We keep losing tenders from city science centres and public libraries because we have nothing that visitors can sit down and play with. I want a robot arm that plays chess against them with ordinary wooden men, all through opening hours. Between games the staff will fit other tools for other shows and hold them at any angle. So the tool face must be ISO 9409-1-50-4-M6 and carry 6 kg, gripper included. Plan on 200 a year. This is a premium product: safety and upkeep score higher than price, but we can't be careless with cost.

It stands on our existing cabinet, whose frame takes a top of 742 x 1,000 mm. The control box inside gives 48 V DC at 15 A and talks CANopen. The sensing board is 550 mm wide and 12 mm thick, with 55 mm squares. The king is 97 mm tall on a 38 mm base, a pawn 50 mm on 28 mm. The arm must reach every square, lift a man over a standing king, set it down within 2 mm, put taken men beside the board and press its own side of the clock. Arm and gripper together stay under 15 kg, so one technician can lift them.

Children will have their hands on the board. We need to pass ISO/TS 15066. If the power goes, the arm must hold itself up, yet an attendant must be able to push it off somebody by hand. Keep the wiring where nobody can pull it, and keep crumbs and dust out of the joints. A joint should be exchangeable on site with hand tools, without cutting a wire. We have our own lathes, mills, printers and electronics bench, and regular suppliers for castings, mouldings, sheet metal, springs, grinding, heat treatment, coating and joinery.

**Design reasoning**

## What a game asks of the arm

The arm stands behind the board, where the top leaves room for it. The centre of the farthest square is then 615 mm from the base axis. Carrying a man over a king puts the fingertips 110 mm above the board. The nearest squares fold the arm up instead.

The other tools set the loads: 6 kg at the flange, at full stretch, at any wrist angle. Chess itself asks far less, an estimated 13 N m at the elbow.

## Six axes behind the board

| Choice | Option | At the brief's limits | Result |
|---|---|---|---|
| Layout | Gantry | Its frame stands over the players' hands | Out |
| | Four-axis SCARA | Holds tools upright only | Out |
| | Six axes | Any tool angle, open board | Chosen |
| Joints | One size | Bought parts alone add 3.8 kg: 17.1 kg | Out |
| | Three sizes, two of each | 13.3 kg | Chosen |
| Gear | Planetary | 5 arcmin of play is 1 mm at 716 mm, half the allowance from one joint | Out |
| | Strain wave, 100:1 | Little play, hollow | Chosen |
| Fingers close | Along a rank | 17 mm beside a king for a finger 13 mm thick | Tight |
| | Along the diagonal | 3.9 mm clear on each side, free to open | Chosen |

The tool hangs in a plane 120.5 mm beside the base axis, and the wrist is 171 mm long. Over the farthest square the wrist is therefore √(615² − 120.5²) − 171 = 432 mm out and 302 mm above the shoulder, or 527 mm away. Links of 285 and 260 mm give 545. Two of 250 mm would fall short. A forearm 50 mm longer would add at least 3 N m at the elbow, which has none to spare.

## Torque, joint by joint

Continuous torque is motor torque x 100 x 0.8, limited by the gear.

| Joint | Worst need with 6 kg at the flange | Rated / peak |
|---|---|---|
| Shoulder | 59 N x 0.755 m + about 26 for the arm = 71 N m | 108 / 157 |
| Elbow | 59 x 0.470 + about 11.5 = 39 N m | 39 / 54 |
| Wrist 1 | 59 x 0.210 + about 2.7 = 15 N m | 39 / 54 |
| Wrist 2 | 59 x 0.1225 + about 0.6 = 8 N m | 11 / 28 |
| Base; tool roll | No weight to hold if the tool is centred | 108 / 157; 11 / 28 |

The elbow figure is for the wrist tilted outward. With the tool hanging it is 37 N m.

The large output bearing bears 460 N m of static tilt, 2.9 times the shoulder's peak. The arm tubes are 50 mm outside. Weakest is the collar's spigot inside them, 44.8 mm over a 39 mm bore: 157 N m gives 157,000 / 3,760 mm³ = 42 MPa, or about 125 MPa at its corner and pin holes. 6061-T6 yields at 240 MPa; the lasting 71 N m makes 57 MPa there, under its fatigue strength of about 95 MPa.

## Holding without power, yielding to a push

A sprung pin drops into a four-pronged star on each motor shaft. A small solenoid holds it out while there is power. Fixed to the shaft, the star would stop a 4,000 rpm rotor dead, so it sits in a slip clutch. On the large joint that slips at 205 N x 0.2 x 2 faces x 16 mm = 1.3 N m, or 131 N m at the joint before gear friction: above the rated load. Gear friction brings it to about 164, over the gear's peak of 157, and the mid joints to 66, over 54: the gears' limit for rare shocks is to be checked.

The price is free travel. If the pin lands on a prong, the motor turns up to 90° before the next one catches it. Each joint can then give way by 0.9°, and the stretched arm, with the wrist tilted outward, sinks by up to 0.0157 x (755 + 470 + 210) = 23 mm at the tool face, and the tip of a long tool by more. That can pinch a hand, so a battery backup of 900 W must stand in the cabinet, ahead of the control box, which draws about 800 W to give its 720. When it reports a power cut, or after a stop, the motors halt the arm, raise it by as much and, with the pins dropped, lower it slowly onto them. Up and down at 50 mm/s takes 2 x 23 / 50 = 0.9 s, so the stop relay cuts the 48 V after 2 s, which leaves 1.1 s for the halt. The battery can't help if the control box, a fuse or the supply cable fails: then the arm still sinks, and can pinch. This stays open: the stars need more prongs, or the foot its own store of energy.

## Fingers among the men

Two parallelograms keep the jaws upright while they move from 4 to 45 mm apart, so they pass a 38 mm base. The extensions are 32 mm wide, and a centred king beside them stays 19.9 mm from the diagonal. Visitors' men can stand 8.5 mm off centre: the extensions must get narrower, or the arm must see the men. Vees with flanks of 35 to 43° centre the man. An M6 x 1 screw drives both fingers and locks itself, so a man isn't dropped when power fails.

## Wires through turning joints

Power and CAN run through 13, 11 and 9 mm bores as loose, fine-stranded wires, gripped by slit bushes on both sides of the first five joints. They twist instead of sliding. Wrist 1 comes close to its limit: about 3,360°/m at the end of its range, where the wire bears 3,438. It must be gripped at mid range, which makes 2,980. Wrist 2 reaches 3,600 of 3,952; the wires' life is to be tested.

The last lead, to the gripper, loops outside. If the tool often rolls a full turn, that lead bends too sharply at its coupling and wears out, until it is laid through the tool roll's bore.

## Materials and making

At 200 arms there are 400 large, 800 mid and 200 small brackets a year. We cut them from bar, since a casting's seats would need machining anyway.

| Pieces | Material | Process and what it asks |
|---|---|---|
| Housings, end shields, covers, cable guides, collars, wrist adapter, foot, tool flange | Aluminium 6061-T6 | Turned, milled, drilled; round parts that centre on lips |
| Brackets | 6061-T6 | Turned, milled; 45° slopes, pockets open to a straight cutter |
| Arm tubes | 6061-T6 | Sawn, seats bored |
| Output flanges; fingertips | 7075-T6 | Turned; milled |
| Motor shafts; cable tubes | C45; 16MnCr5 | Turned, ground; seal track case hardened |
| Brake pin; its guide, lock rings, yoke | C45; brass C360 | Turned, hardened, ground; milled or turned |
| Brake stars; clutch washers | Spring steel; phosphor bronze | Laser cut, flat |
| Brake springs | Spring steel | Coiled, with closed ends |
| Gripper head, frame, lids, links | 6061-T6 | Milled; cutter radii inside |
| Caps | ABS | Moulded, with draft on ribs and bosses |
| Finger extensions | PETG | Printed on their side, layers running lengthwise |
| Base and backing plates | S235 | Laser cut, drilled, powder coated |
| Cabinet top | Plywood, 21 mm | Sawn, routed, painted |
| Circuit boards | FR4 | Assembled by reflow |

Motors, gear sets, bearings, seals, solenoids, encoder rings, connectors and the gripper's gear motor are bought.

## Building it and taking it apart

The rotor, its bearings, clutch and encoder board form a cartridge that slides into the motor housing. Gear and output follow from the front, then cover and drive board from the rear; on the small joints the board goes in before the cover. The arm grows upward from the foot: each bracket's socket is screwed on first, then its ring, with caps last. For service, remove the caps, unplug the bus, pull two slit bushes and undo the ring screws; the base, wrist 2 and tool roll have other screws as well. One plug of each lead passes the bore.

## Check against the brief

| Target | Verdict |
|---|---|
| Every square, over a king | Met: 527 of 545 mm; the nearest square bends the elbow 137° of 160° |
| Taken men, clock | Met, but for the far corner of one mat at full lifting height, which must be filled first, from lower down; the near end of the clock's rocker needs 515 mm |
| 742 x 1,000 mm top | Met: drawn at that size |
| Within 2 mm | To be tested; 0.1° of error at the shoulder is already 1.1 mm on the farthest square |
| ISO tool face, any angle | Met: four M6 on 50 mm, 31.5 mm recess, 6 mm pin; three wrist axes turn fully |
| 6 kg with gripper | Missed at full stretch: with the wrist tilted outward, a load centred 50 mm beyond the flange asks 41 N m of the elbow, over its 39 rated and under its 54 peak. Centred farther out, it also exceeds wrist 2's 11 N m when held sideways. The elbow needs a larger gear and motor, whose weight, with housings and brackets, is still to be checked against the 1.7 kg left; for wrist 2, how far out will the tools be centred? |
| All-day play | Met on torque: 13 of 39 N m; gear life to be tested |
| Under 15 kg | 13.3 kg by estimate as drawn; to be added up again with the larger elbow |
| 48 V, 15 A, CANopen | Missed: the controller allows the axes all 48 x 15 = 720 W; its limit must leave 18 W for the solenoids, 19 W for the gripper, and the boards' share. CANopen software to be tested |
| ISO/TS 15066 | Missed at the controller's 2 m/s: a hand bears 280 N / √(0.55 kg x 75,000 N/m) = 1.4 m/s, so that speed must come down; contact is to be sensed from motor current, and tested. Its limits come from adults. For children it's missed so far: chess needs a lower speed and force, to be worked out |
| Holds without power | Met from standstill (the clutches hold 131, 53 and 22 N m against 71, 39 and 8), after up to 23 mm of sinking at the tool face should the battery fail too, or the control box, a fuse or the supply cable by itself; how the motors set the arm on its pins is to be tested, and how far a moving arm slips on is to be worked out |
| Pushed off by hand | Missed: at full stretch about 125 N at the tool moves the elbow, but base or shoulder needs about 185 N, before gear friction; folded up, it takes more, at the base 131 / 0.169 = 775 N over the nearest square. A held button must feed motors and solenoids from the battery, so that the motors take the load off the pins, then carry the arm's weight and yield to the push; how hard a push that takes over the nearest square is to be measured, and the button's place and safety circuit are to be worked out |
| No wiring to pull | Missed at the gripper lead, at the supply cable, which crosses the top, and at the chessboard cable, which can be pulled by lifting the loose board; the wiring between the joints is inside. The stop and chessboard cables would lie open too, so they leave by the floors of stop box and board and go straight down through the top. The stop box is screwed down from below; the board must still be fastened. The supply must come up inside the foot, where its socket, the first bus lead and the earth lead have to be laid out anew, and the gripper lead must go through the tool roll's bore, which may cost some roll |
| Dust | Rubber ring at every output; to be tested. The gripper's screw lies open and needs a cover |
| Joint exchange | Met with screws, plugs and bushes; the last joint also needs a new cable tie, and for the base joint the arm comes off the top |
| Premium, cost watched | Not costed; parts and machine hours are to be priced |
| 200 a year | Not shown: only the caps need moulds, but the machine hours are to be worked out |

Not yet in the model below, and due before release: battery backup, pin button, limits for children, ways for the supply cable and the gripper lead, a fastening for the chessboard, a cover for the gripper's screw, narrower finger extensions or a camera, more prongs on the stars or a store of energy in the foot, the larger elbow, and wrist 2 if need be.

design.py (build123d, millimetres) builds the pieces and their assembly, and ends with product, the parts list, where each made piece names the folder of its shop programs. Its other words: bodies: what moves as one, the first standing still; joins: how the copies of a body hold; joints: a tree, each at 0 in the pose drawn; stops: copies that meet at the end of a range; loops: pins that close a linkage; couples: gears, screws, belts and cables; springs: their two ends; order: each copy with the way it comes from, and how far; show: about six seconds of the product at work; stands: false if it is held, hung or bolted down; mounted: what a wall, door or bench holds; part_of: the larger machine; yearly: how many are made in a year; spec: the ratings, loads, sizes and flows of such a product; drives: what moves each axis; tools: tool points with their payload; harnesses: wires and cables with their ends, holds and runs, cut to length. Part 1 of 4:

FILE: design.py
"""Six-axis collaborative arm of hollow servo modules and ring brackets, with a two-finger gripper for chess."""

import math
from collections import defaultdict, namedtuple
from dataclasses import dataclass

from build123d import *


# ---------------------------------------------------------------- links and pose
UPPER_ARM, FOREARM = 285, 260  # axis 2 to 3, axis 3 to 4
BASE_TURN, UPPER_RISE, FORE_RISE, TOOL_TURN = -3, 145, 45.5, -42  # degrees; the links' rise is measured from +x
TUBE_D, TUBE_WALL = 50, 3
BOND, BOND_D, BOND_GAP, COLLAR_BORE = 25, 45, 0.2, 39  # a collar's spigot in the bored seat of its tube
TUBE_PIN, TUBE_PIN_L, TUBE_PIN_AT = 4, 6, 12  # flush pins that clock the collars
ADAPTER_L, ADAPTER_TURN = 12, 45  # between the wrist bracket and module 5

# ---------------------------------------------------------------- foot
PLATE_W, PLATE_L, PLATE_T, PLATE_CORNER, PLATE_BULGE = 122, 140, 8, 4, 72
PLATE_BOLTS = (104, 120)  # four M8
PLATE_OPENING = 80
FOOT_D, FOOT_TOP, FOOT_WALL, FOOT_ROOF = 120, 64, 10, 9
FOOT_SCREW_R, FOOT_SCREWS = 55, 6
SOCKET_Y, SOCKET_Z, SOCKET_FLANGE, SOCKET_T, SOCKET_SCREWS, SOCKET_HOLE = -56.5, 27.5, 28, 3, 22.6, 20  # M23 flange socket
PLUG_L = 76
EARTH_R = 36.5  # earth screw under the foot's roof, on a serrated washer that cuts the anodising

# ---------------------------------------------------------------- what all modules and brackets share
RING_HALF, RECESS, RIM = 4, 1, 3  # half the ring's seat-to-face width; centring recess; bracket proud of its module
CAP_BLEND, SOCKET_BEVEL = 8, 1  # between a bracket's ring and its slope; round the mouth of its socket
INDEX_MARK = (7, 1.5, 0.4, 6)  # length, width and depth of a slot in the large bearing housing, and its place from the module's front
MOUNT_ANGLES = (30, 60, 120, 150, 210, 240, 300, 330)  # clear of the ring, so that a straight driver reaches each
DOWEL_ANGLE = 15
RING_GRIP = 5  # metal under a ring screw's head
FIT = 0.04  # clearance on the diameter of a pilot, taken off the shaft
GEAR_FIT = 0.01  # the same for the pilots that centre the gear's mesh, which are finish turned to H6/g5, and for a ball bearing's sliding ring
PRESS = 0.02  # a pin's hole is reamed so much under its size
RING_FIT = 0.006  # interference of the one ring of a ball bearing that is pressed, on its diameter
SHAFT_SHIM = 0.2  # chosen to leave the motor shaft 0.02 to 0.05 of end play
GRIP_SHIM = 0.1  # raises the friction between flexspline and output bearing from 0.15 to 0.5, twice what the peak torque needs
BOSS_SEAT, HUB_SPIGOT = 2.5, 1.7  # flexspline and output flange enter the output bearing's inner ring so far
WEB_GAP = 0.5  # from the output flange's web back to that inner ring, and as much again to the outer ring
HOUSING_FLOOR, SKIRT_GAP = 3.5, 0.3  # the bearing housing's floor, and the relief of its skirt round tie screws and flange
DRIVE_FLAT = 0.5  # at both ends of the motor shaft, for the clutch washers and the wave generator
RATIO, EFFICIENCY = 100, 0.8  # of the strain wave gears
LEAD = 0.3  # lead-in chamfer
CAP_WALL, CAP_BOSS, CAP_TAB, CAP_RIB = 2, 7.4, 3, 1.2
BUSH_L, OUTLET_L, BUSH_SQUEEZE, BUSH_LIP = 8, 6, 0.3, 0.4  # rubber bushes: lengths, oversize on the diameter, lip
GRIP_L = 3.5  # the slit bushes that grip the bus
GUIDE_WALL, GUIDE_PILOT, GUIDE_EAR_W, GUIDE_EAR = 1.7, 1.2, 4.6, 3.5  # the cable guide, which is screwed to the drive board and carries such a bush and the solenoid
PLUG_ROOM = (23, 2.5)  # radius and depth of a pocket under a mid bracket's floor, for the leads and the solenoid of module 5
COVER_L, COVER_DOWEL, COVER_DOWEL_ANGLES = 16, (2.5, 6), (67.5, 247.5)  # two dowels take the torque from cover to housing
HEAD_ROOM = 0.4  # round the screws' heads in the covers and the wrist adapter, twice the play of their shanks; it leaves a wall of 0.8
COVER_NOSE = (0.6, 1.2)  # wall and length of the cover's pilot
SEVEN, TWELVE = range(-45, 270, 45), [90 * k + a for k in range(4) for a in (-7.5, 7.5, 45)]  # the cover's screws, clear of the mounting threads and the solenoid
RIBS_FROM = 24
WALL_T, BALL_W, SEAL_W, SEAL_H = 5, 4, 3, 3  # motor housing's wall at its bearing, ball bearings, the gear's lip seal on the cable tube
SEAL_TRACK, SEAL_CONE, TRACK_STOCK = 4.5, 15, 0.05  # the lip's case-hardened track, the angle of the cone that leads up to it, and what is plunge ground off it
CORNER = 1.6  # left by a 3 mm end mill
# Stations along a module, from the rear face of its end shield
SHIELD_T, SHIELD_RECESS, BALL_Z, STUB_Z = 3, 1.8, 2.8, -2.2
EAR_ANGLES, EAR_W, EAR_T, EAR_GAP = (112.5, 202.5, 337.5), 4, 1.2, 0.05  # three screwed ears in pockets of the housing clock the shield one way only, and take the brake's torque
# The brake's slip clutch: behind the shaft's flange lie a washer, the star, a washer, the wave spring and its retaining ring
CLUTCH_Z, CLUTCH_FLANGE, WASHER_T, STAR_T, SPRING_H, PRONGS, WAVES = 0.3, 1.2, 0.6, 1.5, 0.8, 4, 4
CLIP_T, CLIP_W, CLIP_GROOVE = 0.45, 2.5, (0.5, 0.4)  # the groove's width and depth
STAR_Z = CLUTCH_Z - WASHER_T - STAR_T
CLIP_Z = STAR_Z - WASHER_T - SPRING_H - CLIP_T
# The encoders' rings lie 0.4 over chips that are 0.9 high. The motor's is screwed tight into the shaft. The output's is screwed
# along the cable tube until it pinches a 0.4 feeler on its chip, and jammed there by a lock ring
SHAFT_Z, MAGNET_T, MAGNET_GAP, READER_T, DRIVE_T = -4.5, 1.2, 1.3, 1, 1.6
READER_Z = SHAFT_Z - MAGNET_T - MAGNET_GAP - READER_T
RING_Z = READER_Z - MAGNET_GAP - MAGNET_T
FINE, MOTOR_THREAD, OUTPUT_THREAD, TUBE_THREAD = 0.5, 1.5, 2.5, 6  # pitch, and the lengths of thread on the two rings and on the tube
LOCK_L, LOCK_SLOT = 2.2, (1.6, 0.6)  # the lock ring, and width and depth of the slots for its spanner
TUBE_Z, NEST_Z = RING_Z - LOCK_L, -2.2  # the cable tube's end, and its bearing in the shaft's head
# The brake: an open-frame solenoid behind the drive board draws a hardened pin out of the star, with 1.1 N at this stroke. Its spring pushes
# with 0.82 N (0.44 N when set), and moves pin and plunger 0.5 into a window of the star in the 2 ms that this takes to pass at top speed
SOLENOID_H, SOLENOID_W, SOLENOID_L, SOLENOID_T, SOLENOID_AXIS, SOLENOID_HOLES = 11, 12, 20, 1, 6.3, (7, 15)
SOLENOID_Z, SOLENOID_ROOM = -17.6, (0.6, 0.8)  # its front; room over it and beside it in covers and brackets
PLUNGER_D, PLUNGER_IN, PLUNGER_OUT, PLUNGER_CLIP, PLUNGER_SLOT, EYE_D, EYE_Z = 4, 14, 7.8, (7.2, 0.6), (1.2, 4), 1.5, 5.6
BRAKE_SPRING = {"wire": 0.3, "outer": 5.2, "active_coils": 4, "free_length": 7.5, "fitted_length": 2.8}
BRAKE_PIN_D, BRAKE_STROKE, PRONG_SHORT = 3.9, 2.2, 0.7  # the set pin stands on the end shield; the star's tips end so far short of its axis
PIN_GUIDE_L, PIN_GUIDE_W, PIN_GUIDE_FEET, PIN_GUIDE_GRIP = 6.6, 4, (1, 5.3), 3.4  # a bridge over the star; its feet lie outward and sideways of the pin
GAP_PAD, LEDGE_GAP, LEDGE_T = (3.4, 14, 1), 1.75, 2.2  # the bridge's transistors press two pads on a ledge of the cover
LUG_W = 4.6  # the board is screwed to three lugs that are milled with that ledge, so that one size sets the pads' squeeze
BOARD_SCREW = (5, 4, 0.6)  # M2: length, and diameter and height of its head
# Angles round a module
POST_ANGLES, SOLENOID_ANGLE, LEAD_ANGLE, HEADER_ANGLE, GUIDE_EAR_ANGLE = (60, 180, 300), 270, 30, 120, 90
PLUG_ANGLES = {"in": 210, "out": 150, "motor": -20, "sensor": 62}
Ball = namedtuple("Ball", "number bore outside")
BALLS = {ball[0]: Ball(*ball) for ball in ((6701, 12, 18), (6702, 15, 21), (6703, 17, 23), (6704, 20, 27), (6705, 25, 32), (6706, 30, 37))}


@dataclass(eq=False)
class Size:
    """One size of servo module, with its bracket."""

    name: str
    d: float
    length: float
    bore: float
    socket: float  # from a bracket's centre to its floor
    collar: float  # length of the flared collar that carries a tube
    ribs: tuple  # count, pitch, width and depth of the cooling grooves
    band_z: float
    band: float  # the circular spline's rim, which shows between the housings
    seam: float  # between gear housing and bearing housing
    spline_w: float
    cup_d: float
    cup_l: float  # of the standard cup set, from the circular spline's rear to the flexspline's front
    wall: float  # between the winding and the gear
    floor: float  # under a floor screw's head
    mount: tuple  # thread and radius at both ends
    dowel: tuple  # diameter, length
    web: float  # of the output flange
    cord: float  # of the dust ring
    roller: tuple  # crossed roller bearing with bolted rings: recess, pitch circle, width, static tilting N m
    balls: tuple  # at the motor shaft's front and rear, and inside it for the cable tube
    motor: tuple  # outside, length, end winding, stator bore, rotor bore
    shaft_bore: float
    tie: tuple  # thread, radius, count, length, depth in the motor housing
    flex: tuple  # thread, radius, length, boss and tube head thickness
    hub: tuple  # the output flange's twelve screws: thread, radius, length, depth in the bearing
    cover: tuple  # thread, radius, depth in the motor housing, angles, thickness of the mounting ring
    clutch: tuple  # bore, outside, and the wave spring's strip, free height and newtons
    brake_r: float  # of the pin and its solenoid
    encoder: tuple  # reading chip, the ring's outside, its master and nonius tracks
    bridge: tuple  # radius of the motor's terminals, from there to each row of transistors, width of the ledge and of its slot
    standoff: float  # between the boards
    guide_l: float
    guide_rib: float
    post_r: float
    lead_r: float
    plug_r: float
    board_d: float
    bus: tuple  # pins a row in the sockets in and out, bore of the bushes that grip what goes out
    rating: tuple  # the gear's mean and peak N m, degrees a second, the motor's rated N m and A
    grams: tuple  # stator, rotor, circular spline, flexspline, wave generator, crossed roller bearing, friction shim

    def __post_init__(self):
        self.r = self.d / 2
        self.pilot_r = self.r - 2  # spigot at both ends
        self.lip_r = self.r - 1.5  # the housings centre on this
        self.room_r = self.motor[0] / 2 + 0.5  # rear bore of the motor housing
        self.opening_r = self.mount[1] - self.mount[0] / 2 - 1.5
        self.web_z = self.length - self.web
        self.face_z = self.web_z - WEB_GAP  # the front of the output bearing
        self.roller_z = self.face_z - self.roller[2]
        self.shim_z = self.roller_z + BOSS_SEAT
        self.spline_z = self.shim_z - self.cup_l
        self.rim_z = self.band_z + self.band + 2  # the front of the circular spline's rim
        self.seal_z = self.spline_z + self.spline_w - SEAL_W
        self.ball_z = self.spline_z - WALL_T
        self.wall_z = self.spline_z - self.wall
        self.stator_z = self.wall_z - 0.5 - self.motor[1]
        self.iron = (self.stator_z + self.motor[2], self.stator_z + self.motor[1] - self.motor[2])
        self.shield_z = self.stator_z - 0.5 - SHIELD_T
        self.drive_z = self.shield_z + READER_Z - self.standoff - DRIVE_T
        self.lug_z = self.drive_z + DRIVE_T
        self.ledge_z = self.lug_z + LEDGE_GAP
        self.front_ball, self.rear_ball, self.tube_ball = (BALLS[number] for number in self.balls)
        self.seat_r = self.front_ball.bore / 2 - 0.5  # of the wave generator
        self.barrel_r, self.clutch_r = self.clutch[0] / 2, self.clutch[1] / 2
        self.tube_r = self.bore / 2 + 1
        self.header_r = self.board_d / 2 - 2.8
        self.boss_r, self.race_r = self.roller[0] / 2, self.roller[1] / 2
        self.tie_z = self.spline_z - self.tie[4] + self.tie[3]  # under the tie screws' heads, which are sunk in the output bearing
        self.boss_z = self.shim_z - self.flex[3]
        self.flex_z = self.face_z - HUB_SPIGOT - 0.3 - self.flex[0]  # under the flexspline screws' heads
        self.hub_z = self.face_z - self.hub[3] + self.hub[2]  # under the heads of the flange's screws
        self.motor_thread, self.tube_thread = self.tube_ball.outside + 1, self.bore + 1.5  # of the encoders' rings
        self.solenoid_z = self.shield_z + SOLENOID_Z
        self.notch_r = self.brake_r - SOLENOID_AXIS + SOLENOID_H + SOLENOID_ROOM[0]
        self.tab_r = max(self.mount[1], self.notch_r + CAP_TAB / 2 + 0.6)  # the cap's tab stays outside the solenoid
        self.way_d = self.bore + 5  # the cable way in a bracket's floor
        self.rated = min(self.rating[0], round(self.rating[3] * RATIO * EFFICIENCY))  # what motor and gear give without end
        self.cap_screw_z = 6 - self.r
        self.cap_seat_y = 10 - self.r


# At a friction of 0.2 the clutches slip at 1.3, 0.53 and 0.22 N m: above what the rated load asks of the brake, under the gear's peak torque
# The motors' windings give 42 to 43 V at the top speed
LARGE = Size("Large", d=88, length=112.5, bore=13, socket=54.5, collar=26, ribs=(16, 2.5, 1.3, 0.8), band_z=68, band=5, seam=90.5, spline_w=10, cup_d=63.5, cup_l=34, wall=4,
             floor=5, mount=(5, 36.5), dowel=(4, 8), web=8, cord=1.5, roller=(40, 62, 12, 460), balls=(6705, 6706, 6703), motor=(75, 35, 5.5, 50, 28), shaft_bore=17,
             tie=(4, 38.5, 12, 45, 6.5), flex=(5, 14.5, 16, 5, 6.5), hub=(5, 23.5, 12, 8.7), cover=(3, 40.25, 6, TWELVE, 12.5),
             clutch=(28, 36, 0.5, 1.7, 205), brake_r=20.5, encoder=("iC-MU150", 34, 30.56, 23.36), bridge=(17.5, 4.2, 28, 16), standoff=7, guide_l=22, guide_rib=6,
             post_r=28.5, lead_r=29.5, plug_r=16.5, board_d=63, bus=(4, 4, 3.4), rating=(108, 157, 240, 1.35, 11), grams=(345, 235, 235, 80, 115, 370, 0.7))
MID = Size("Mid", d=63, length=90.5, bore=11, socket=38, collar=14, ribs=(15, 2, 0.9, 0.6), band_z=58, band=2.5, seam=73.5, spline_w=6.5, cup_d=43.2, cup_l=26.5, wall=3,
           floor=3.5, mount=(3, 26), dowel=(2.5, 6), web=5, cord=1, roller=(26, 42, 10, 175), balls=(6703, 6704, 6702), motor=(51, 25, 4, 35.6, 19), shaft_bore=13.75,
           tie=(3, 27, 8, 35, 5), flex=(3, 9.5, 12, 4.5, 5), hub=(3, 15.25, 8, 5.7), cover=(2.5, 28.25, 5, TWELVE, 10),
           clutch=(25, 31, 0.4, 1.6, 95), brake_r=18, encoder=("iC-MU", 29, 26.08, 18.88), bridge=(12.8, 3.7, 20, 12), standoff=7, guide_l=22, guide_rib=4.6,
           post_r=20.1, lead_r=20.5, plug_r=13.5, board_d=45.5, bus=(4, 3, 2.7), rating=(39, 54, 330, 0.5, 5.5), grams=(128, 86, 115, 28, 38, 160, 0.2))
SMALL = Size("Small", d=53, length=88, bore=9, socket=33, collar=0, ribs=(15, 2, 0.9, 0.6), band_z=57.5, band=2, seam=72, spline_w=6, cup_d=35.6, cup_l=23.5, wall=2,
             floor=3.5, mount=(3, 21), dowel=(2.5, 6), web=5, cord=1, roller=(21, 35, 9, 100), balls=(6702, 6703, 6701), motor=(41, 21.5, 4.5, 25.6, 16.5), shaft_bore=11.8,
             tie=(2.5, 22.4, 8, 35, 8), flex=(2.5, 7.9, 10, 4.5, 3.5), hub=(2.5, 12.6, 10, 7.2), cover=(2.5, 23.25, 5, SEVEN, 8),
             clutch=(22, 28, 0.3, 1.4, 44), brake_r=16.8, encoder=("iC-MU", 29, 26.08, 18.88), bridge=(11.7, 3.5, 0, 0), standoff=6, guide_l=15, guide_rib=4.6,
             post_r=18.1, lead_r=18, plug_r=11.2, board_d=39.8, bus=(3, 2, 1.9), rating=(11, 28, 330, 0.2, 2.2), grams=(69, 26, 58, 18, 24, 98, 0.12))
SIZES = (LARGE, MID, SMALL)

# ---------------------------------------------------------------- tool flange: ISO 9409-1-50-4-M6
TOOL_D, TOOL_L, TOOL_SKIRT = 63, 30.5, 5
TOOL_GRIP = 20.5  # under its screws' heads; their tips stay 1 off the bearing behind the output flange
TOOL_HOLES = (range(15, 360, 60), 5, 3, 2)  # angles, height, diameter and depth of the spanner holes round it
ISO_R, ISO_RECESS, ISO_DOWEL, ISO_TURN = 25, 31.5, 6, 45
STRAP_Z, COUPLING_D, COUPLING_L, COUPLING_ANGLE = 52, 11, 40, -86  # the tool lead's coupling on module 6
TOOL_LEAD_AT, TOOL_LEAD_HOLE = (-9, -19), 5  # y and z where that lead leaves the last bracket
ARM_TIE_AT = 108  # a cable tie on the upper arm, from axis 2

# ---------------------------------------------------------------- gripper: z from the tool flange, x the way it opens
HEAD_H, HEAD_FLATS_X, HEAD_FLATS_Y, TONGUE_Z = 18, (31, 25.2), (30, 23.5), 30  # the flats in x run on down two cheeks that lap over the body
CHEEK_SEAT, VENT = 25.3, (2.5, 13)  # spot faces for the cheeks' screws; diameter and height of the vent in one flat
BODY_W, BODY_T, BODY_WALL, LID_T, LID_BEVEL = 48, 29, 4, 4.5, 4
WALL_SLOT = BODY_WALL + 0.1  # each wall seats on the head's tongue; the room lies at the cheek
WALL_SLOT_X = BODY_W / 2 - BODY_WALL + (WALL_SLOT - FIT) / 2
FLARE, BULGE_X, WALL_END, BODY_END = (89, 99), 27, 98, 124
BRIDGE = (84, 93)  # carries the motor
LID_SCREWS, SIDE_SCREWS = ((16, 23), (12.5, 88.5)), (9, 26.5)
POST_Z, POST_D = 117, 8
OUTER_PIVOT, INNER_PIVOT, LINK, LINK_ANGLE, PIN = (21, 104), (8.5, 118), 48, 57, 3
OUTER_W, INNER_W, FORK, SIDE_PLAY = 24, 22, 12, 0.2
CRANK, YOKE_W, YOKE_H = 13, 23, 11
GRIP_TRAVEL = (BRIDGE[1] + YOKE_H / 2 - OUTER_PIVOT[1], POST_Z - POST_D / 2 - YOKE_H / 2 - OUTER_PIVOT[1])
BLADE, BLADE_L, BLADE_SCREWS = (-2, 4), 31, (13, 25)
FINGER_W, FINGER_T, FINGER_Z, FINGER_LEAN, JAW_X = 32, 11, (6, 35, 135), 19, -32
FINGER_RECESS = 4.5  # for the screw heads
JAWS = ((35, 55, 12), (105, 135, 9))  # from, to, depth of the vee; flanks of 35 degrees or more push a wooden man to the middle
GEAR_MOTOR_D, GEAR_MOTOR_L, GEAR_MOTOR_BOSS, GEAR_MOTOR_R = 22, 44, 12, 8.5
GRIP_BOARD_X, GRIP_BOARD_Z, GRIP_BOARD_W, GROOVE = 16.5, (31, 81), 31.6, 1.5  # held in grooves of the lids
LABEL, LABEL_Z = (28, 15, 0.4), 37  # recess for the type label
LAMP_AT, GROMMET_Z, GROMMET_HOLE = (10, 46), 58, 7

# ---------------------------------------------------------------- what the robot plays with
TABLE_CENTRE, TABLE_SIZE, TABLE_T, TABLE_CORNER = (271, 75), (742, 1000), 21, 15  # the top of the cabinet that holds the control box
TABLE_SCREWS = (25, 100)  # two at each corner, so far from the edges, into the cabinet's frame
TABLE_SCREW_L, BOLT_L = 35, 40
BACKING = (150, 170)  # a tapped steel plate under the top spreads the pull of the four mounting bolts
BOARD_CENTRE, BOARD_W, BOARD_T, SQUARE = (361, 75), 550, 12, 55
BOARD_LEAD_AT, BOARD_LEAD_HOLE = (190, 320), 20  # the lead leaves by the board's floor, and its USB plug passes this hole in the top
PLAYED = (1, 4)  # rank and file of the pawn that opens the game
STOP_AT, CLOCK_AT, SPARE_QUEENS = (113, 400), (539, 410), ((337, 385), (214, -226))
STOP_W, STOP_SEAM, STOP_H, STOP_COLLAR, STOP_GLAND = 68, 27, 53, 15, (20, 26)  # the gland's length, and the hole in the top that takes it
STOP_SCREWS = ((20, 27), (-20, -27))  # from below, through the top
MAT_SIZE, MATS_AT = (235, 210, 1), ((293, 460), (293, -310))  # for the men that are taken

# ---------------------------------------------------------------- standard sizes
PITCH = {2: 0.4, 2.5: 0.45, 3: 0.5, 4: 0.7, 5: 0.8, 6: 1, 8: 1.25}
CLEAR = {2: 2.2, 2.5: 2.7, 3: 3.4, 4: 4.5, 5: 5.5, 6: 6.6, 8: 9}
CLOSE = {2.5: 2.7, 3: 3.2, 6: 6.4}  # ISO 273, fine: under a counterbore that a wall keeps narrow
COUNTERBORE = {2.5: 5.5, 3: 6.5, 5: 10}  # DIN 974-1
HEAD = {2: 3.8, 2.5: 4.5, 3: 5.5, 4: 7, 5: 8.5, 6: 10}  # ISO 4762
KEY = {2: 1.5, 2.5: 2, 3: 2.5, 4: 3, 5: 4, 6: 5}
BUTTON = {2.5: (4.7, 1.4, 1.5), 3: (5.7, 1.65, 2), 4: (7.6, 2.2, 2.5), 6: (10.5, 3.3, 4)}  # ISO 7380: head, height, key

UP, DOWN = (Align.CENTER, Align.CENTER, Align.MIN), (Align.CENTER, Align.CENTER, Align.MAX)
FLIP = Rot(180, 0, 0)
RING = Pos(0, RING_HALF, 0) * Rot(90, 0, 0)  # a bracket's ring seat; z points from the module into the ring

# ================================================================ features
Round = namedtuple("Round", "radius")
Holes = namedtuple("Holes", "kind places d depth through", defaults=(False,))  # a place's z points out of the metal


def polar(r, angle, z=0):
    return Vector(r * math.cos(math.radians(angle)), r * math.sin(math.radians(angle)), z)


def circle_of(r, angles, z=0, frame=Location()):
    """Places on a circle; angles is a list of them or a count."""
    angles = [360 * k / angles for k in range(angles)] if isinstance(angles, int) else angles
    return [frame * Pos(polar(r, a, z)) for a in angles]


def flipped(places):
    return [p * FLIP for p in places]


def strokes(corners):
    """Lines and arcs (start, middle or None, end) round corners (u, v), (u, v, chamfer) or (u, v, Round(radius))."""
    eased = []
    for k, corner in enumerate(corners):
        here = Vector(*corner[:2])
        back, on = ((Vector(*c[:2]) - here).normalized() for c in (corners[k - 1], corners[(k + 1) % len(corners)]))
        ease, middle = corner[2] if len(corner) > 2 else 0, None
        if isinstance(ease, Round):
            half = math.acos(back.dot(on)) / 2
            middle = here + (back + on).normalized() * ease.radius * (1 / math.sin(half) - 1)
            ease = ease.radius / math.tan(half)
        eased.append((here + back * ease, middle, here + on * ease))
    chain = [s for k, e in enumerate(eased) for s in (e, (e[2], None, eased[(k + 1) % len(eased)][0]))]
    return [tuple(None if p is None else (p.X, p.Y) for p in s) for s in chain if (s[0] - s[2]).length > 1e-6]


def sketch(corners, plane=Plane.XZ):
    with BuildSketch(plane) as face:
        with BuildLine():
            for start, middle, end in strokes(corners):
                ThreePointArc(start, middle, end) if middle else Line(start, end)
        make_face()
    return face.sketch


def filled_angle(face, vertex):
    return 10 * sum(face.is_inside(Vector(vertex) + polar(0.1, a)) for a in range(1, 360, 10))


def inside_corners(outline):
    return [v for v in outline.face().vertices() if filled_angle(outline.face(), v) > 190]


def outside_corners(outline):
    return [v for v in outline.face().vertices() if filled_angle(outline.face(), v) < 160]


def mirrored(half):
    return [*half, *((-c[0], *c[1:]) for c in reversed(half))]


def tapped_depth(d, engaged):
    """Full thread for a screw that goes in so far."""
    return math.ceil(2 * (engaged + 2 * PITCH[d])) / 2


def core_depth(hole):
    """How deep the drill goes ahead of a tap or a reamer."""
    return hole.depth + (2 * PITCH[hole.d] if hole.kind == "tap" else 0.6)


def core_size(hole):
    return round(hole.d - (PITCH[hole.d] if hole.kind == "tap" else 0.2), 2 if hole.kind == "tap" else 1)


def drill(holes):
    """Cuts drilled, flat-bottomed, tapped and reamed holes in the part that is being built."""
    for hole in holes:
        r = hole.d / 2
        section = [(0, 0), (r, 0), (r, -hole.depth)]
        if not hole.through and hole.kind in ("tap", "ream"):
            r = core_size(hole) / 2
            section += [(r, -hole.depth), (r, -core_depth(hole))]
        section.append((0, section[-1][1] - (0 if hole.through or hole.kind == "flat" else 0.6 * r)))
        with BuildPart(mode=Mode.PRIVATE) as cutter:
            revolve(sketch(section), Axis.Z)
        with Locations(*hole.places):
            add(cutter.part, mode=Mode.SUBTRACT)


def turned(section, holes=()):
    with BuildPart() as piece:
        revolve(sketch(section), Axis.Z)
        drill(holes)
    return piece.part


def sleeve(inner, outer, z0, z1, edge=0.2):
    return [(inner, z0, edge), (outer, z0, edge), (outer, z1, edge), (inner, z1, edge)]


def screw_holes(places, m, sunk, grip, wide=None, shanks=CLEAR):
    """Counterbores and clearance holes for cap screws. wide: the room round the head, where it is not the standard's."""
    return [Holes("flat", places, HEAD[m] + wide if wide else COUNTERBORE[m], sunk), Holes("drill", [p * Pos(0, 0, -sunk) for p in places], shanks[m], grip, True)]


def spigot_holes(s, face, through=0):
    """Threads and dowel hole in a face that a bracket is screwed to."""
    m, r = s.mount
    return [Holes("tap", circle_of(r, MOUNT_ANGLES, frame=face), m, through or tapped_depth(m, m + 2), bool(through)),
            Holes("ream", circle_of(r, [DOWEL_ANGLE], frame=face), s.dowel[0] - PRESS, through or s.dowel[1] / 2, bool(through))]


def dowel_socket(s, face):
    return Holes("flat", flipped(circle_of(s.mount[1], [DOWEL_ANGLE], frame=face)), s.dowel[0] + 0.1, s.dowel[1] / 2 + 0.5)


def spigot(s):
    """From the end face out over the centring spigot."""
    r = s.pilot_r - FIT / 2
    return [(r, 0, LEAD), (r, RECESS + 0.1), (s.r, RECESS + 0.1, 0.2)]


def solenoid_notch(s, rear=Location()):
    # The way for the solenoid, in the plane of a module's rear face
    with BuildSketch(Plane(rear * Rot(0, 0, SOLENOID_ANGLE))) as notch:
        RectangleRounded(s.notch_r, SOLENOID_W + 2 * SOLENOID_ROOM[1], CORNER, align=(Align.MIN, Align.CENTER))
    return notch.sketch


# ================================================================ servo module: z from its rear face to its output
def rear_cover_section(s):
    nose, room, end, step = s.room_r - FIT / 2, s.room_r - COVER_NOSE[0], COVER_L + COVER_NOSE[1], s.cover[4]
    tip, front = s.tube_r + 0.9, s.ledge_z + LEDGE_T
    flange = [(s.opening_r, front), (tip, front), (tip, s.lug_z), (s.opening_r, s.lug_z)] if s.bridge[2] else []  # the small bridge loses 0.3 W and needs no ledge
    return [(s.opening_r, 0, 0.5), *spigot(s), (s.r, COVER_L, 0.2), (nose, COVER_L), (nose, end, LEAD), (room, end), (room, step), (s.opening_r, step, LEAD), *flange]


def cover_dowels(s):
    return circle_of(s.cover[1], COVER_DOWEL_ANGLES, COVER_L)


def rear_cover_holes(s):
    m, r, engaged, angles, _ = s.cover
    return [*spigot_holes(s, FLIP), *screw_holes(flipped(circle_of(r, angles)), m, engaged, COVER_L - engaged, HEAD_ROOM, CLOSE),
            Holes("ream", cover_dowels(s), COVER_DOWEL[0] + PRESS, COVER_DOWEL[1] / 2 + 0.3),
            *[Holes("tap", flipped(circle_of(s.post_r, POST_ANGLES, s.lug_z)), 2, LEDGE_GAP + LEDGE_T, True)] * bool(s.bridge[2])]


def ledge_corners(s):
    """With x toward the motor's terminals; on one side the ledge runs into a lug."""
    lug = polar(s.post_r, POST_ANGLES[-1] - PLUG_ANGLES["motor"])
    return [(s.tube_r / 2, -GAP_PAD[1] / 2 - 2), (lug.X, lug.Y), (s.r, -s.r), (s.r, s.bridge[2] / 2), (s.tube_r / 2, s.bridge[2] / 2)]


def cover_window(s, z, ledge):
    # What is milled out of the inner flange: all but the board's lugs and, further in, the ledge
    with BuildSketch(Plane.XY.offset(z).rotated((0, 0, PLUG_ANGLES["motor"]))) as window:
        Circle(s.opening_r)
        with Locations(*[Rot(0, 0, angle - PLUG_ANGLES["motor"]) * Pos(s.post_r, 0) for angle in POST_ANGLES]):
            SlotCenterPoint((LUG_W, 0), (0, 0), LUG_W, mode=Mode.SUBTRACT)
        if ledge:
            add(sketch(ledge_corners(s), Plane.XY), mode=Mode.SUBTRACT)
        fillet(outside_corners(window), CORNER)
    return window.sketch


def make_rear_cover(s):
    terminals, reach, width, slot = s.bridge
    with BuildPart() as cover:
        revolve(sketch(rear_cover_section(s)), Axis.Z)
        if width:
            extrude(cover_window(s, s.lug_z, False), LEDGE_GAP, mode=Mode.SUBTRACT)
            extrude(cover_window(s, s.ledge_z, True), LEDGE_T, mode=Mode.SUBTRACT)
            with BuildSketch(Plane.XY.offset(s.ledge_z).rotated((0, 0, PLUG_ANGLES["motor"]))), Locations((terminals, 0)):  # for the motor's terminals
                SlotOverall(slot, 2 * reach - GAP_PAD[0] - 0.2, rotation=90)
            extrude(amount=LEDGE_T, mode=Mode.SUBTRACT)
        if s is not LARGE:
            extrude(solenoid_notch(s), s.drive_z if width else s.shield_z, mode=Mode.SUBTRACT)
        drill(rear_cover_holes(s))
    return cover.part


def winding_room(s):
    # Radii of the recess in the housing's wall, round the bearing's boss, that takes the end of the winding
    return s.front_ball.outside / 2 + 2, s.motor[0] / 2 - 1.5


def shield_screws(s, z):
    return flipped(circle_of(s.room_r + EAR_W / 2, EAR_ANGLES, z))


def shield_outline(s, z, gap=0):
    with BuildSketch(Plane.XY.offset(z)) as outline:
        Circle(s.room_r - 0.2 + gap)
        with Locations(*[Rot(0, 0, angle) * Pos(s.room_r, 0) for angle in EAR_ANGLES]):
            SlotCenterToCenter(EAR_W, EAR_W + 2 * gap)
        fillet(inside_corners(outline), CORNER - gap)
    return outline.sketch


def motor_housing_section(s):
    seat, ball, shoulder = s.motor[0] / 2 + FIT / 2, (s.front_ball.outside + GEAR_FIT) / 2, s.ball_z + BALL_W
    lip, winding = s.front_ball.outside / 2 - 1, winding_room(s)[1]
    return [(s.room_r, COVER_L, LEAD), (s.r, COVER_L, 0.2), (s.r, s.band_z - 0.1, 0.2), (s.lip_r, s.band_z - 0.1, LEAD), (s.lip_r, s.spline_z),
            (lip, s.spline_z), (lip, shoulder), (ball, shoulder), (ball, s.ball_z, LEAD), (winding, s.ball_z), (winding, s.iron[1]),
            (seat, s.iron[1]), (seat, s.shield_z + SHIELD_T), (s.room_r, s.shield_z + SHIELD_T)]


def motor_housing_holes(s):
    return [Holes("tap", flipped(circle_of(s.cover[1], s.cover[3], COVER_L)), s.cover[0], tapped_depth(s.cover[0], s.cover[2])),
            Holes("ream", flipped(cover_dowels(s)), COVER_DOWEL[0] - PRESS, COVER_DOWEL[1] / 2),
            Holes("tap", shield_screws(s, s.shield_z + SHIELD_T), 2, tapped_depth(2, 6 - EAR_T)),
            Holes("tap", circle_of(s.tie[1], s.tie[2], s.spline_z), s.tie[0], tapped_depth(s.tie[0], s.tie[4]))]


def make_motor_housing(s):
    count, pitch, width, depth = s.ribs
    with BuildPart() as housing:
        revolve(sketch(motor_housing_section(s)), Axis.Z)
        with BuildSketch(Plane.XZ):
            with Locations(*[(s.r, RIBS_FROM + k * pitch + width / 2) for k in range(count)]):
                Rectangle(2 * depth, width)
        revolve(axis=Axis.Z, mode=Mode.SUBTRACT)
        revolve(sketch(sleeve(*winding_room(s), s.ball_z, s.wall_z, 0)), Axis.Z, mode=Mode.SUBTRACT)
        extrude(shield_outline(s, COVER_L, EAR_GAP), s.shield_z + SHIELD_T - COVER_L, mode=Mode.SUBTRACT)
        drill(motor_housing_holes(s))
    return housing.part


def gear_housing_section(s):
    """A solid ring between circular spline and bearing housing, with a lip that centres each."""
    rear, front, floor, room = s.band_z + s.band + 0.1, s.seam - 0.1, s.roller_z - HOUSING_FLOOR, s.cup_d / 2 + 1.2
    return [(s.lip_r, rear, LEAD), (s.r, rear, 0.2), (s.r, front, 0.2), (s.lip_r, front, LEAD), (s.lip_r, floor), (room, floor, LEAD), (room, s.rim_z, LEAD), (s.lip_r, s.rim_z)]


def tie_holes(s, rear, front):
    return [Holes("drill", circle_of(s.tie[1], s.tie[2], front), CLEAR[s.tie[0]], front - rear, True)]


def gear_housing_holes(s):
    return tie_holes(s, s.rim_z, s.roller_z - HOUSING_FLOOR)


def make_gear_housing(s):
    return turned(gear_housing_section(s), gear_housing_holes(s))


def bearing_housing_section(s):
    """A cup whose floor the tie screws clamp under the output bearing. It goes on before them, and the dust ring runs in its relieved skirt."""
    rear, front, pilot, skirt, room = s.roller_z - HOUSING_FLOOR, s.length - RECESS - 0.5, s.lip_r - GEAR_FIT / 2, s.lip_r + SKIRT_GAP, s.cup_d / 2 + 1.2
    return [(room, rear, LEAD), (pilot, rear, LEAD), (pilot, s.seam), (s.r, s.seam, 0.2), (s.r, front, 0.2), (skirt, front, 0.4), (skirt, s.tie_z - 0.5),
            (s.lip_r, s.tie_z - 1.5), (s.lip_r, s.roller_z), (room, s.roller_z, LEAD)]


def bearing_housing_holes(s):
    return tie_holes(s, s.roller_z - HOUSING_FLOOR, s.roller_z)


def make_bearing_housing(s):
    length, width, depth, back = INDEX_MARK
    with BuildPart() as housing:
        revolve(sketch(bearing_housing_section(s)), Axis.Z)
        if s is LARGE:
            with BuildSketch(Plane.YZ.offset(s.r)), Locations((0, s.length - back)):
                SlotOverall(length, width)
            extrude(amount=-depth, mode=Mode.SUBTRACT)
        drill(bearing_housing_holes(s))
    return housing.part


def output_flange_section(s):
    bore, pilot, end, hub, nose, step = s.tube_r + 0.1, s.boss_r - FIT / 2, s.face_z - HUB_SPIGOT, s.race_r - 1.5, s.pilot_r - FIT / 2, s.length - RECESS - 0.5
    return [(bore, end, LEAD), (pilot, end, LEAD), (pilot, s.face_z), (hub, s.face_z), (hub, s.web_z), (s.lip_r, s.web_z, LEAD), (s.lip_r, step, 0.2), (nose, step),
            (nose, s.length, LEAD), (bore, s.length, 0.4)]


def dust_groove(s):
    """Root radius, rear flank and width; the ring is squeezed by 15%."""
    return s.lip_r + SKIRT_GAP - 0.85 * s.cord, s.web_z + s.cord, s.cord + 0.5


def output_flange_holes(s):
    return (spigot_holes(s, Pos(0, 0, s.length), through=s.web)
            + screw_holes(circle_of(s.hub[1], 12, s.length), s.hub[0], s.length - s.hub_z, s.hub_z - s.face_z))


def make_output_flange(s):
    root, z, width = dust_groove(s)
    with BuildPart() as flange:
        revolve(sketch(output_flange_section(s)), Axis.Z)
        revolve(sketch(sleeve(root, s.r, z, z + width, 0)), Axis.Z, mode=Mode.SUBTRACT)
        drill(output_flange_holes(s))
    return flange.part


def cable_tube_section(s, stock=0):
    """From the rear: the encoder ring's thread and its run-out, the shank, a cone and the seal's track, which keeps stock for grinding."""
    rear, thread, shank, r = s.shield_z + TUBE_Z, s.tube_thread / 2, s.tube_r - 0.2, s.tube_r - GEAR_FIT / 2
    run_out, slope, neck = rear + TUBE_THREAD + 2 * FINE, math.tan(math.radians(SEAL_CONE)), s.tube_r + TRACK_STOCK
    head, head_z, track_end = s.flex[1] + s.flex[0], s.boss_z - s.flex[4], s.seal_z + SEAL_TRACK
    track = [(neck, s.seal_z + stock / slope)] if stock else [(s.tube_r, s.seal_z), (s.tube_r, track_end), (neck, track_end)]
    return [(s.bore / 2, rear, 0.2), (thread, rear, LEAD), (thread, run_out), (shank, run_out + 0.2), (shank, s.seal_z - 0.2 / slope), *track, (neck, head_z, Round(0.6)),
            (head, head_z, LEAD), (head, s.boss_z, LEAD), (r, s.boss_z, Round(0.5)), (r, s.flex_z, LEAD), (s.bore / 2, s.flex_z, LEAD)]


def cable_tube_holes(s):
    return [Holes("tap", circle_of(s.flex[1], 8, s.boss_z), s.flex[0], s.flex[4], True)]


def make_cable_tube(s):
    return turned(cable_tube_section(s), cable_tube_holes(s))


def motor_shaft_section(s, stock=0, core=0):
    """Its head carries the clutch outside, and inside the cable tube's bearing and the thread of the encoder ring.
    stock is left on the journals for grinding, and core in that thread."""
    rear, flange, first, mouth, ring = (s.shield_z + z for z in (SHAFT_Z, CLUTCH_Z, BALL_Z, NEST_Z, NEST_Z + BALL_W))
    barrel, rotor, seat = (r - FIT / 2 for r in (s.barrel_r, s.motor[4] / 2, s.seat_r))
    thick, thin = ((ball.bore + RING_FIT) / 2 + stock for ball in (s.rear_ball, s.front_ball))
    bore, nest, collar, second = s.shaft_bore / 2, (s.tube_ball.outside - RING_FIT) / 2, s.rear_ball.bore / 2 + 1, s.ball_z - SHAFT_SHIM
    neck, major, minor = s.rear_ball.outside / 2 - 1.4, s.motor_thread / 2, (s.motor_thread - FINE) / 2
    thread = [(minor, rear, LEAD)] if core else [(minor, rear + MOTOR_THREAD), (major, rear + MOTOR_THREAD), (major, rear)]
    return [(barrel, rear, 0.2), (barrel, flange), (s.clutch_r, flange), (s.clutch_r, flange + CLUTCH_FLANGE), (neck, flange + CLUTCH_FLANGE), (neck, first - 0.3), (collar, first - 0.3),
            (collar, first), (thick, first), (thick, first + BALL_W - 0.2, 0.15), (rotor, first + BALL_W - 0.2), (rotor, second, 0.15), (thin, second), (thin, second + BALL_W, LEAD),
            (seat, second + BALL_W), (seat, s.seal_z - 0.2, LEAD), (bore, s.seal_z - 0.2), (bore, ring + 0.2), (nest - 1, ring + 0.2), (nest - 1, ring), (nest, ring),
            (nest, mouth + 0.4), (minor, mouth), *thread]


def clip_groove(s):
    """Root radius, rear flank and width."""
    return s.barrel_r - CLIP_GROOVE[1], s.shield_z + CLIP_Z, CLIP_GROOVE[0]


def make_motor_shaft(s):
    root, z, width = clip_groove(s)
    with BuildPart() as shaft:
        revolve(sketch(motor_shaft_section(s)), Axis.Z)
        revolve(sketch(sleeve(root, s.r, z, z + width, 0)), Axis.Z, mode=Mode.SUBTRACT)
        with Locations((-DRIVE_FLAT - FIT / 2, 0)), Locations(Pos(s.seat_r, 0, s.spline_z), Pos(s.barrel_r, 0, s.shield_z + CLUTCH_Z) * FLIP):
            Box(s.d, s.d, s.d, align=(Align.MIN, Align.CENTER, Align.MIN), mode=Mode.SUBTRACT)
    return shaft.part


def brake_axis(s, z):
    """A place on the axis of pin and solenoid; x points outward."""
    return Rot(0, 0, SOLENOID_ANGLE) * Pos(s.brake_r, 0, z)


def pin_guide_feet(z=0):
    return [Pos(PIN_GUIDE_FEET[0], side * PIN_GUIDE_FEET[1], z) for side in (1, -1)]


def lead_notch(s):
    """Angle, radius and width of the way for the stator's leads, open to the rim so that their plugs need not pass it."""
    return LEAD_ANGLE, s.lead_r - 1.7, round(s.lead_r * 0.42 + 2)


def end_shield_section(s, flange=False):
    """flange: with the ring that its ears are milled from."""
    rear, floor, shoulder, front = (s.shield_z + z for z in (0, SHIELD_RECESS, BALL_Z, BALL_Z + BALL_W))
    lip, ball, recess, rim = s.rear_ball.outside / 2 - 1, (s.rear_ball.outside + GEAR_FIT) / 2, s.clutch_r + 0.3, s.room_r - FIT / 2
    ears, face = s.room_r + (EAR_W + 0.3 if flange else -0.5), rear + SHIELD_T
    return [(recess, rear), (rim, rear, 0.15), (rim, face - EAR_T), (ears, face - EAR_T), (ears, face), (ball + 2, face), (ball + 2, front, LEAD),
            (ball, front, LEAD), (ball, shoulder), (lip, shoulder), (lip, floor), (recess, floor)]


def end_shield_holes(s):
    feet = [brake_axis(s, s.shield_z) * foot for foot in pin_guide_feet()]
    return [Holes("tap", flipped(circle_of(s.post_r, POST_ANGLES, s.shield_z) + feet), 2, SHIELD_T, True),
            Holes("drill", shield_screws(s, s.shield_z + SHIELD_T - EAR_T), CLEAR[2], EAR_T, True)]


def make_end_shield(s):
    angle, r, width = lead_notch(s)
    with BuildPart() as shield:
        revolve(sketch(end_shield_section(s)), Axis.Z)
        with BuildSketch(Plane.XY.offset(s.shield_z + SHIELD_T - EAR_T)):
            add(shield_outline(s, 0))
            Circle(s.room_r - 1, mode=Mode.SUBTRACT)
        extrude(amount=EAR_T)
        with BuildSketch(Plane.XY.offset(s.shield_z)), Locations(Rot(0, 0, angle) * Pos(r + 10, 0)):
            RectangleRounded(20, width, 1.6)
        extrude(amount=SHIELD_T, mode=Mode.SUBTRACT)
        drill(end_shield_holes(s))
    return shield.part


def make_brake_star(s):
    """It runs free on the shaft's head, and only the clutch turns it."""
    root, tip = s.brake_r - PLUNGER_D / 2 - 0.4, s.brake_r - PRONG_SHORT
    with BuildPart() as star:
        with BuildSketch() as outline:
            Circle(root)
            with PolarLocations(tip, PRONGS, 180 / PRONGS):
                Rectangle(tip / 2, round(tip / 5))
            fillet(outline.vertices().filter_by(lambda v: math.hypot(v.X, v.Y) < tip), 0.4)
            Circle(tip, mode=Mode.INTERSECT)
            Circle(s.barrel_r + 0.05, mode=Mode.SUBTRACT)
        extrude(amount=STAR_T)
    return star.part


def make_clutch_washer(s):
    with BuildPart() as washer:
        with BuildSketch():
            Circle(s.clutch_r)
            Circle(s.barrel_r + 0.05, mode=Mode.SUBTRACT)
            with Locations((s.barrel_r + 0.05, 0)):  # the flat in its bore
                Rectangle(2 * DRIVE_FLAT, 0.7 * s.barrel_r)
        extrude(amount=WASHER_T)
    return washer.part


def pin_guide_holes():
    return [Holes("ream", [Pos(0, 0, -PIN_GUIDE_L) * FLIP], PLUNGER_D, PIN_GUIDE_L, True), Holes("drill", flipped(pin_guide_feet(-PIN_GUIDE_L)), CLEAR[2], PIN_GUIDE_L, True)]


def make_pin_guide():
    """Its bore is open toward the clutch, by less than the pin is thick."""
    (x, y), r = PIN_GUIDE_FEET, PLUNGER_D / 2
    with BuildPart() as guide:
        with BuildSketch(Plane.XY.offset(-PIN_GUIDE_L)), Locations((x, 0)):
            SlotCenterToCenter(2 * y, PIN_GUIDE_W, rotation=90)
        extrude(amount=PIN_GUIDE_L - BRAKE_STROKE)
        with Locations(*pin_guide_feet()):
            Cylinder(PIN_GUIDE_W / 2, BRAKE_STROKE, align=DOWN)
        with Locations(*pin_guide_feet(-PIN_GUIDE_GRIP)):  # seats for the screws' heads
            Box(2 * PIN_GUIDE_W, HEAD[2] + 0.4, PIN_GUIDE_L, align=DOWN, mode=Mode.SUBTRACT)
        drill(pin_guide_holes())
        with Locations((0, 0, -PIN_GUIDE_L)):
            Cone(r + 0.5, r, 0.5, align=UP, mode=Mode.SUBTRACT)
    return guide.part


PIN_EYE = SOLENOID_Z + EYE_Z + BRAKE_STROKE  # from the brake pin's tip
PIN_SHOULDER = PIN_EYE + PLUNGER_OUT - EYE_Z + 0.2
PIN_TONGUE = PLUNGER_SLOT[0] - 0.2


def brake_pin_section(stock=0):
    r, end = BRAKE_PIN_D / 2 + stock, PIN_EYE - 1.6
    return [(0, end), (r, end, 0.5 + stock), (r, 0, 0.15 + stock), (0, 0)]


def brake_pin_holes():
    return [Holes("drill", [Pos(0, PIN_TONGUE / 2, PIN_EYE) * Rot(-90, 0, 0)], EYE_D + 0.1, PIN_TONGUE, True)]


def make_brake_pin():
    """Its tongue hangs in the plunger's slot with play, so that the guide alone lines it up."""
    with BuildPart() as pin:
        revolve(sketch(brake_pin_section()), Axis.Z)
        with Locations((0, 0, PIN_SHOULDER)), GridLocations(0, PIN_TONGUE + PLUNGER_D, 1, 2):
            Box(2 * PLUNGER_D, PLUNGER_D, PLUNGER_OUT, align=DOWN, mode=Mode.SUBTRACT)
        drill(brake_pin_holes())
    return pin.part


def make_brake_spring():
    r = BRAKE_SPRING["outer"] / 2
    return turned(sleeve(r - BRAKE_SPRING["wire"], r, 0, BRAKE_SPRING["fitted_length"], 0))


def lock_ring_section(s, core=0):
    return sleeve((s.tube_thread - core) / 2, s.tube_r + 0.5, 0, LOCK_L, 0.15)


def make_lock_ring(s):
    with BuildPart() as ring:
        revolve(sketch(lock_ring_section(s)), Axis.Z)
        Box(s.d, *LOCK_SLOT, align=UP, mode=Mode.SUBTRACT)
    return ring.part


def guide_screws(s, z):
    return circle_of(s.tube_r + 2.8, (SOLENOID_ANGLE, GUIDE_EAR_ANGLE), z)


def solenoid_screws(s):
    """Under their heads, inside the guide; their tips stand 0.3 out of the solenoid's base."""
    seat = SOLENOID_T + 0.3 - SOLENOID_AXIS - BOARD_SCREW[0]
    return [brake_axis(s, s.solenoid_z - z) * Pos(seat, 0) * Rot(0, -90, 0) for z in SOLENOID_HOLES]


def cable_guide_holes(s):
    """The solenoid's screws are put in and turned through the opposite wall."""
    seats = solenoid_screws(s)
    seat_r = math.hypot(seats[0].position.X, seats[0].position.Y)
    across = seat_r + s.bore / 2 + GUIDE_WALL
    return [Holes("tap", guide_screws(s, s.drive_z), 2, tapped_depth(2, BOARD_SCREW[0] - DRIVE_T)),
            Holes("flat", [seat * Pos(0, 0, across) for seat in seats], BOARD_SCREW[1] + 0.2, across),
            Holes("drill", seats, CLEAR[2], s.brake_r - SOLENOID_AXIS - seat_r, True)]


def guide_outline(s, ear):
    middle = guide_screws(s, 0)[1].position
    with BuildSketch(Plane.XY.offset(s.drive_z)) as outline:
        Circle(s.bore / 2 + GUIDE_WALL)
        with Locations(Rot(0, 0, SOLENOID_ANGLE)):
            Rectangle(s.brake_r - SOLENOID_AXIS, s.guide_rib, align=(Align.MIN, Align.CENTER))
        if ear:
            SlotCenterPoint(tuple(middle / 2)[:2], tuple(middle)[:2], GUIDE_EAR_W)
        fillet(inside_corners(outline), 3.1)
    return outline.sketch

def make_cable_guide(s):
    """A sleeve that is centred in the drive board, with a rib for the solenoid; rib and ear take the two screws."""
    r, rear, front = s.bore / 2, s.drive_z - s.guide_l, s.drive_z + GUIDE_PILOT
    rib_end = min(rear, s.solenoid_z - SOLENOID_HOLES[1] - 2.5)
    with BuildPart() as guide:
        extrude(guide_outline(s, False), -s.guide_l)
        extrude(guide_outline(s, True), -GUIDE_EAR)
        if rib_end < rear:
            with Locations(brake_axis(s, rear) * Pos(-SOLENOID_AXIS, 0)):
                Box(BOARD_SCREW[0] - SOLENOID_T - 0.3, s.guide_rib, rear - rib_end, align=(Align.MAX, Align.CENTER, Align.MAX))
        revolve(sketch([(0, rear), (r + LEAD, rear), (r, rear + LEAD), (r, front - LEAD), (r + LEAD, front), (0, front)]), Axis.Z, mode=Mode.SUBTRACT)
        revolve(sketch([(r, s.drive_z), (s.tube_r - 0.1, s.drive_z), (s.tube_r - 0.1, front), (r, front, LEAD)]), Axis.Z)
        drill(cable_guide_holes(s))
    return guide.part


def round_board(s, hole, thickness, notches):
    """A ring with three screw holes, which on the small board are slots, and notches (angle, radius, width) that are open to its rim."""
    with BuildPart() as board:
        with BuildSketch():
            Circle(s.board_d / 2)
            Circle(hole, mode=Mode.SUBTRACT)
            with Locations(*[Rot(0, 0, angle) * Pos(s.post_r, 0) for angle in POST_ANGLES]):
                SlotCenterPoint((2, 0), (0, 0), CLEAR[2], mode=Mode.SUBTRACT) if s is SMALL else Circle(CLEAR[2] / 2, mode=Mode.SUBTRACT)
            for angle, r, width in notches:
                with Locations(Rot(0, 0, angle) * Pos(r + 10, 0)):
                    RectangleRounded(20, width, 1.4, mode=Mode.SUBTRACT)
        extrude(amount=thickness)
    return board.part


def make_drive_board(s):
    way = PLUNGER_CLIP[0] + 0.8
    with BuildPart() as board:
        add(round_board(s, s.tube_r, DRIVE_T, [lead_notch(s)]))
        with BuildSketch(), Locations(brake_axis(s, 0)):  # for the plunger and its spring
            Circle(way / 2) if s is LARGE else SlotCenterPoint((way, 0), (0, 0), way)
        extrude(amount=DRIVE_T, mode=Mode.SUBTRACT)
        with Locations(*guide_screws(s, 0)):
            Hole(CLEAR[2] / 2)
        if s is LARGE:  # the motor's leads are soldered into these holes
            with Locations(Rot(0, 0, PLUG_ANGLES["motor"]) * Pos(s.bridge[0], 0)), GridLocations(0, 5.4, 1, 3):
                Hole(0.9)
    return board.part


def make_encoder_board(s):
    return round_board(s, s.tube_ball.bore / 2 + 0.4, READER_T, [lead_notch(s), (SOLENOID_ANGLE, s.brake_r - PLUNGER_D / 2 - 0.6, PLUNGER_D + 1.2)])


# ---------------------------------------------------------------- bought parts of a module
def make_stator(s):
    outer, inner, rear, front = s.motor[0] / 2, s.motor[3] / 2, s.stator_z, s.stator_z + s.motor[1]
    turn = Round(1)
    with BuildPart() as stator:
        revolve(sketch([(inner, s.iron[0]), (inner + 1.3, s.iron[0]), (inner + 1.3, rear, turn), (outer - 2, rear, turn), (outer - 2, s.iron[0]), (outer, s.iron[0]),
                        (outer, s.iron[1], LEAD), (outer - 2, s.iron[1]), (outer - 2, front, turn), (inner + 1.3, front, turn), (inner + 1.3, s.iron[1]), (inner, s.iron[1])]), Axis.Z)
        with BuildSketch(Plane.XY.offset(s.shield_z + STUB_Z)), Locations(Rot(0, 0, LEAD_ANGLE) * Pos(s.lead_r, 0)):  # a potted stub takes the leads past the star
            SlotOverall(lead_notch(s)[2] - 2, 2.6, rotation=90)
        extrude(amount=SHIELD_T - STUB_Z + 2)
    return stator.part


def make_rotor(s):
    outer = s.motor[3] / 2 - 0.4
    with BuildPart() as rotor:
        revolve(sketch(sleeve(s.motor[4] / 2, outer, *s.iron, LEAD)), Axis.Z)
        revolve(sketch(sleeve(s.motor[4] / 2, s.rear_ball.bore / 2 + 1, s.shield_z + BALL_Z + BALL_W, s.iron[0] + 1, 0)), Axis.Z)  # its hub bears on the rear bearing
        with Locations((0, 0, s.iron[0])), PolarLocations(outer, 14):  # gaps between the magnets
            Box(3, 0.8, s.iron[1] - s.iron[0], align=UP, mode=Mode.SUBTRACT)
    return rotor.part


def make_circular_spline(s):
    front, pilot, room, teeth = s.spline_z + s.spline_w, s.lip_r - GEAR_FIT / 2, s.cup_d / 2 + 1.2, s.cup_d / 2 + 0.1
    return turned([(teeth, s.spline_z), (pilot, s.spline_z, LEAD), (pilot, s.band_z), (s.r, s.band_z), (s.r, s.band_z + s.band), (pilot, s.band_z + s.band),
                   (pilot, s.rim_z, LEAD), (room, s.rim_z, LEAD), (room, front), (teeth, front, LEAD)], tie_holes(s, s.spline_z, s.rim_z))


def make_flexspline(s):
    r, rear, floor, boss = s.cup_d / 2 - 0.1, s.spline_z + 0.5, s.roller_z - 1, s.boss_r - GEAR_FIT / 2
    teeth, bore = s.spline_z + s.spline_w, s.tube_r + 0.1
    return turned([(r - 0.8, rear), (r, rear), (r, teeth), (r - 0.3, teeth + 1), (r - 0.3, floor, Round(1.5)), (boss, floor), (boss, s.shim_z, 0.2), (bore, s.shim_z),
                   (bore, s.boss_z, 0.45), (boss, s.boss_z), (boss, floor - 0.5), (r - 0.8, floor - 0.5, Round(1))],
                  [Holes("drill", circle_of(s.flex[1], 8, s.shim_z), CLEAR[s.flex[0]], s.flex[3], True)])


def make_friction_shim(s):
    return turned(sleeve(s.tube_r + 0.1, s.boss_r - 0.3, 0, GRIP_SHIM, 0), [Holes("drill", circle_of(s.flex[1], 8, GRIP_SHIM), CLEAR[s.flex[0]], GRIP_SHIM, True)])


def make_wave_generator(s):
    r, rear, front, hub, seal = s.cup_d / 2 - 1, s.spline_z + 0.5, s.spline_z + s.spline_w, s.front_ball.bore / 2 + 1, s.tube_r + SEAL_H
    with BuildPart() as generator:
        revolve(sketch([(s.seat_r, s.ball_z + BALL_W, LEAD), (hub, s.ball_z + BALL_W), (hub, rear), (r, rear, LEAD), (r, front, LEAD), (r - 1, front),
                        (r - 1, front - 1.5), (0.8 * r, front - 1.5), (0.8 * r, front), (seal, front, LEAD), (seal, s.seal_z), (s.seat_r, s.seal_z)]), Axis.Z)
        with Locations((s.seat_r, 0, rear)):  # the flat in its bore
            Box(2 * DRIVE_FLAT, s.seat_r, s.seal_z - rear, align=UP)
    return generator.part


def make_gear_seal(s):
    """Its lip leans toward the grease and runs on the cable tube."""
    outer = s.tube_r + SEAL_H + 0.05
    return turned([(s.tube_r + 0.8, 0), (outer, 0, LEAD), (outer, SEAL_W), (outer - 0.9, SEAL_W), (outer - 0.9, 0.9), (s.tube_r + 1.3, 0.9),
                   (s.tube_r + 0.6, SEAL_W - 0.3), (s.tube_r, SEAL_W - 0.3), (s.tube_r, SEAL_W - 0.7)])


def make_roller_inner(s):
    """A web between two recesses: the flexspline is centred in the rear one, the output flange in the front one."""
    race, web = s.race_r - 0.03, s.shim_z + GRIP_SHIM
    return turned([(s.boss_r, s.roller_z, 0.2), (race, s.roller_z, 0.4), (race, s.face_z, 0.4), (s.boss_r, s.face_z, 0.2), (s.boss_r, s.flex_z), (s.tube_r, s.flex_z), (s.tube_r, web), (s.boss_r, web)],
                  [Holes("drill", circle_of(s.flex[1], 8, s.flex_z), CLEAR[s.flex[0]], s.flex_z - web, True), Holes("tap", circle_of(s.hub[1], 12, s.face_z), s.hub[0], s.roller[2], True)])


def make_roller_outer(s):
    with BuildPart() as ring:
        revolve(sketch(sleeve(s.race_r + 0.03, s.lip_r - GEAR_FIT / 2, s.roller_z, s.face_z - WEB_GAP, LEAD)), Axis.Z)
        with BuildSketch(Plane.XY.offset(s.tie_z)), PolarLocations(s.tie[1], s.tie[2]):  # counterbores, open to the rim
            SlotCenterPoint((s.tie[0], 0), (0, 0), HEAD[s.tie[0]] + 0.6)
        extrude(amount=s.roller[2], mode=Mode.SUBTRACT)
        drill(tie_holes(s, s.roller_z, s.tie_z))
    return ring.part


def make_ball_inner(number):
    return turned(sleeve(BALLS[number].bore / 2, BALLS[number].bore / 2 + 1, 0, BALL_W))


def make_ball_outer(number):
    return turned(sleeve(BALLS[number].bore / 2 + 1.05, BALLS[number].outside / 2, 0, BALL_W))


def make_wave_spring(s):
    strip = s.clutch[2]
    rise = (SPRING_H + 0.2 - strip) / 2
    with BuildPart() as spring:
        rims = [Edge.make_spline([polar(r, angle, rise * (1 + math.cos(math.radians(WAVES * angle)))) for angle in range(0, 360, 15)], periodic=True)
                for r in (s.barrel_r + 0.2, s.clutch_r - 0.2)]
        add(Solid.extrude(Face.make_surface_from_curves(*rims), (0, 0, strip)))
    return spring.part


def make_retaining_ring(s):
    root = clip_groove(s)[0]
    with BuildPart() as ring:
        revolve(sketch(sleeve(root, root + CLIP_W, 0, CLIP_T, 0)), Axis.Z)
        with Locations((root, 0)):  # its gap lies at the shaft's flat
            Box(3 * CLIP_W, 1.5, 1, mode=Mode.SUBTRACT)
    return ring.part
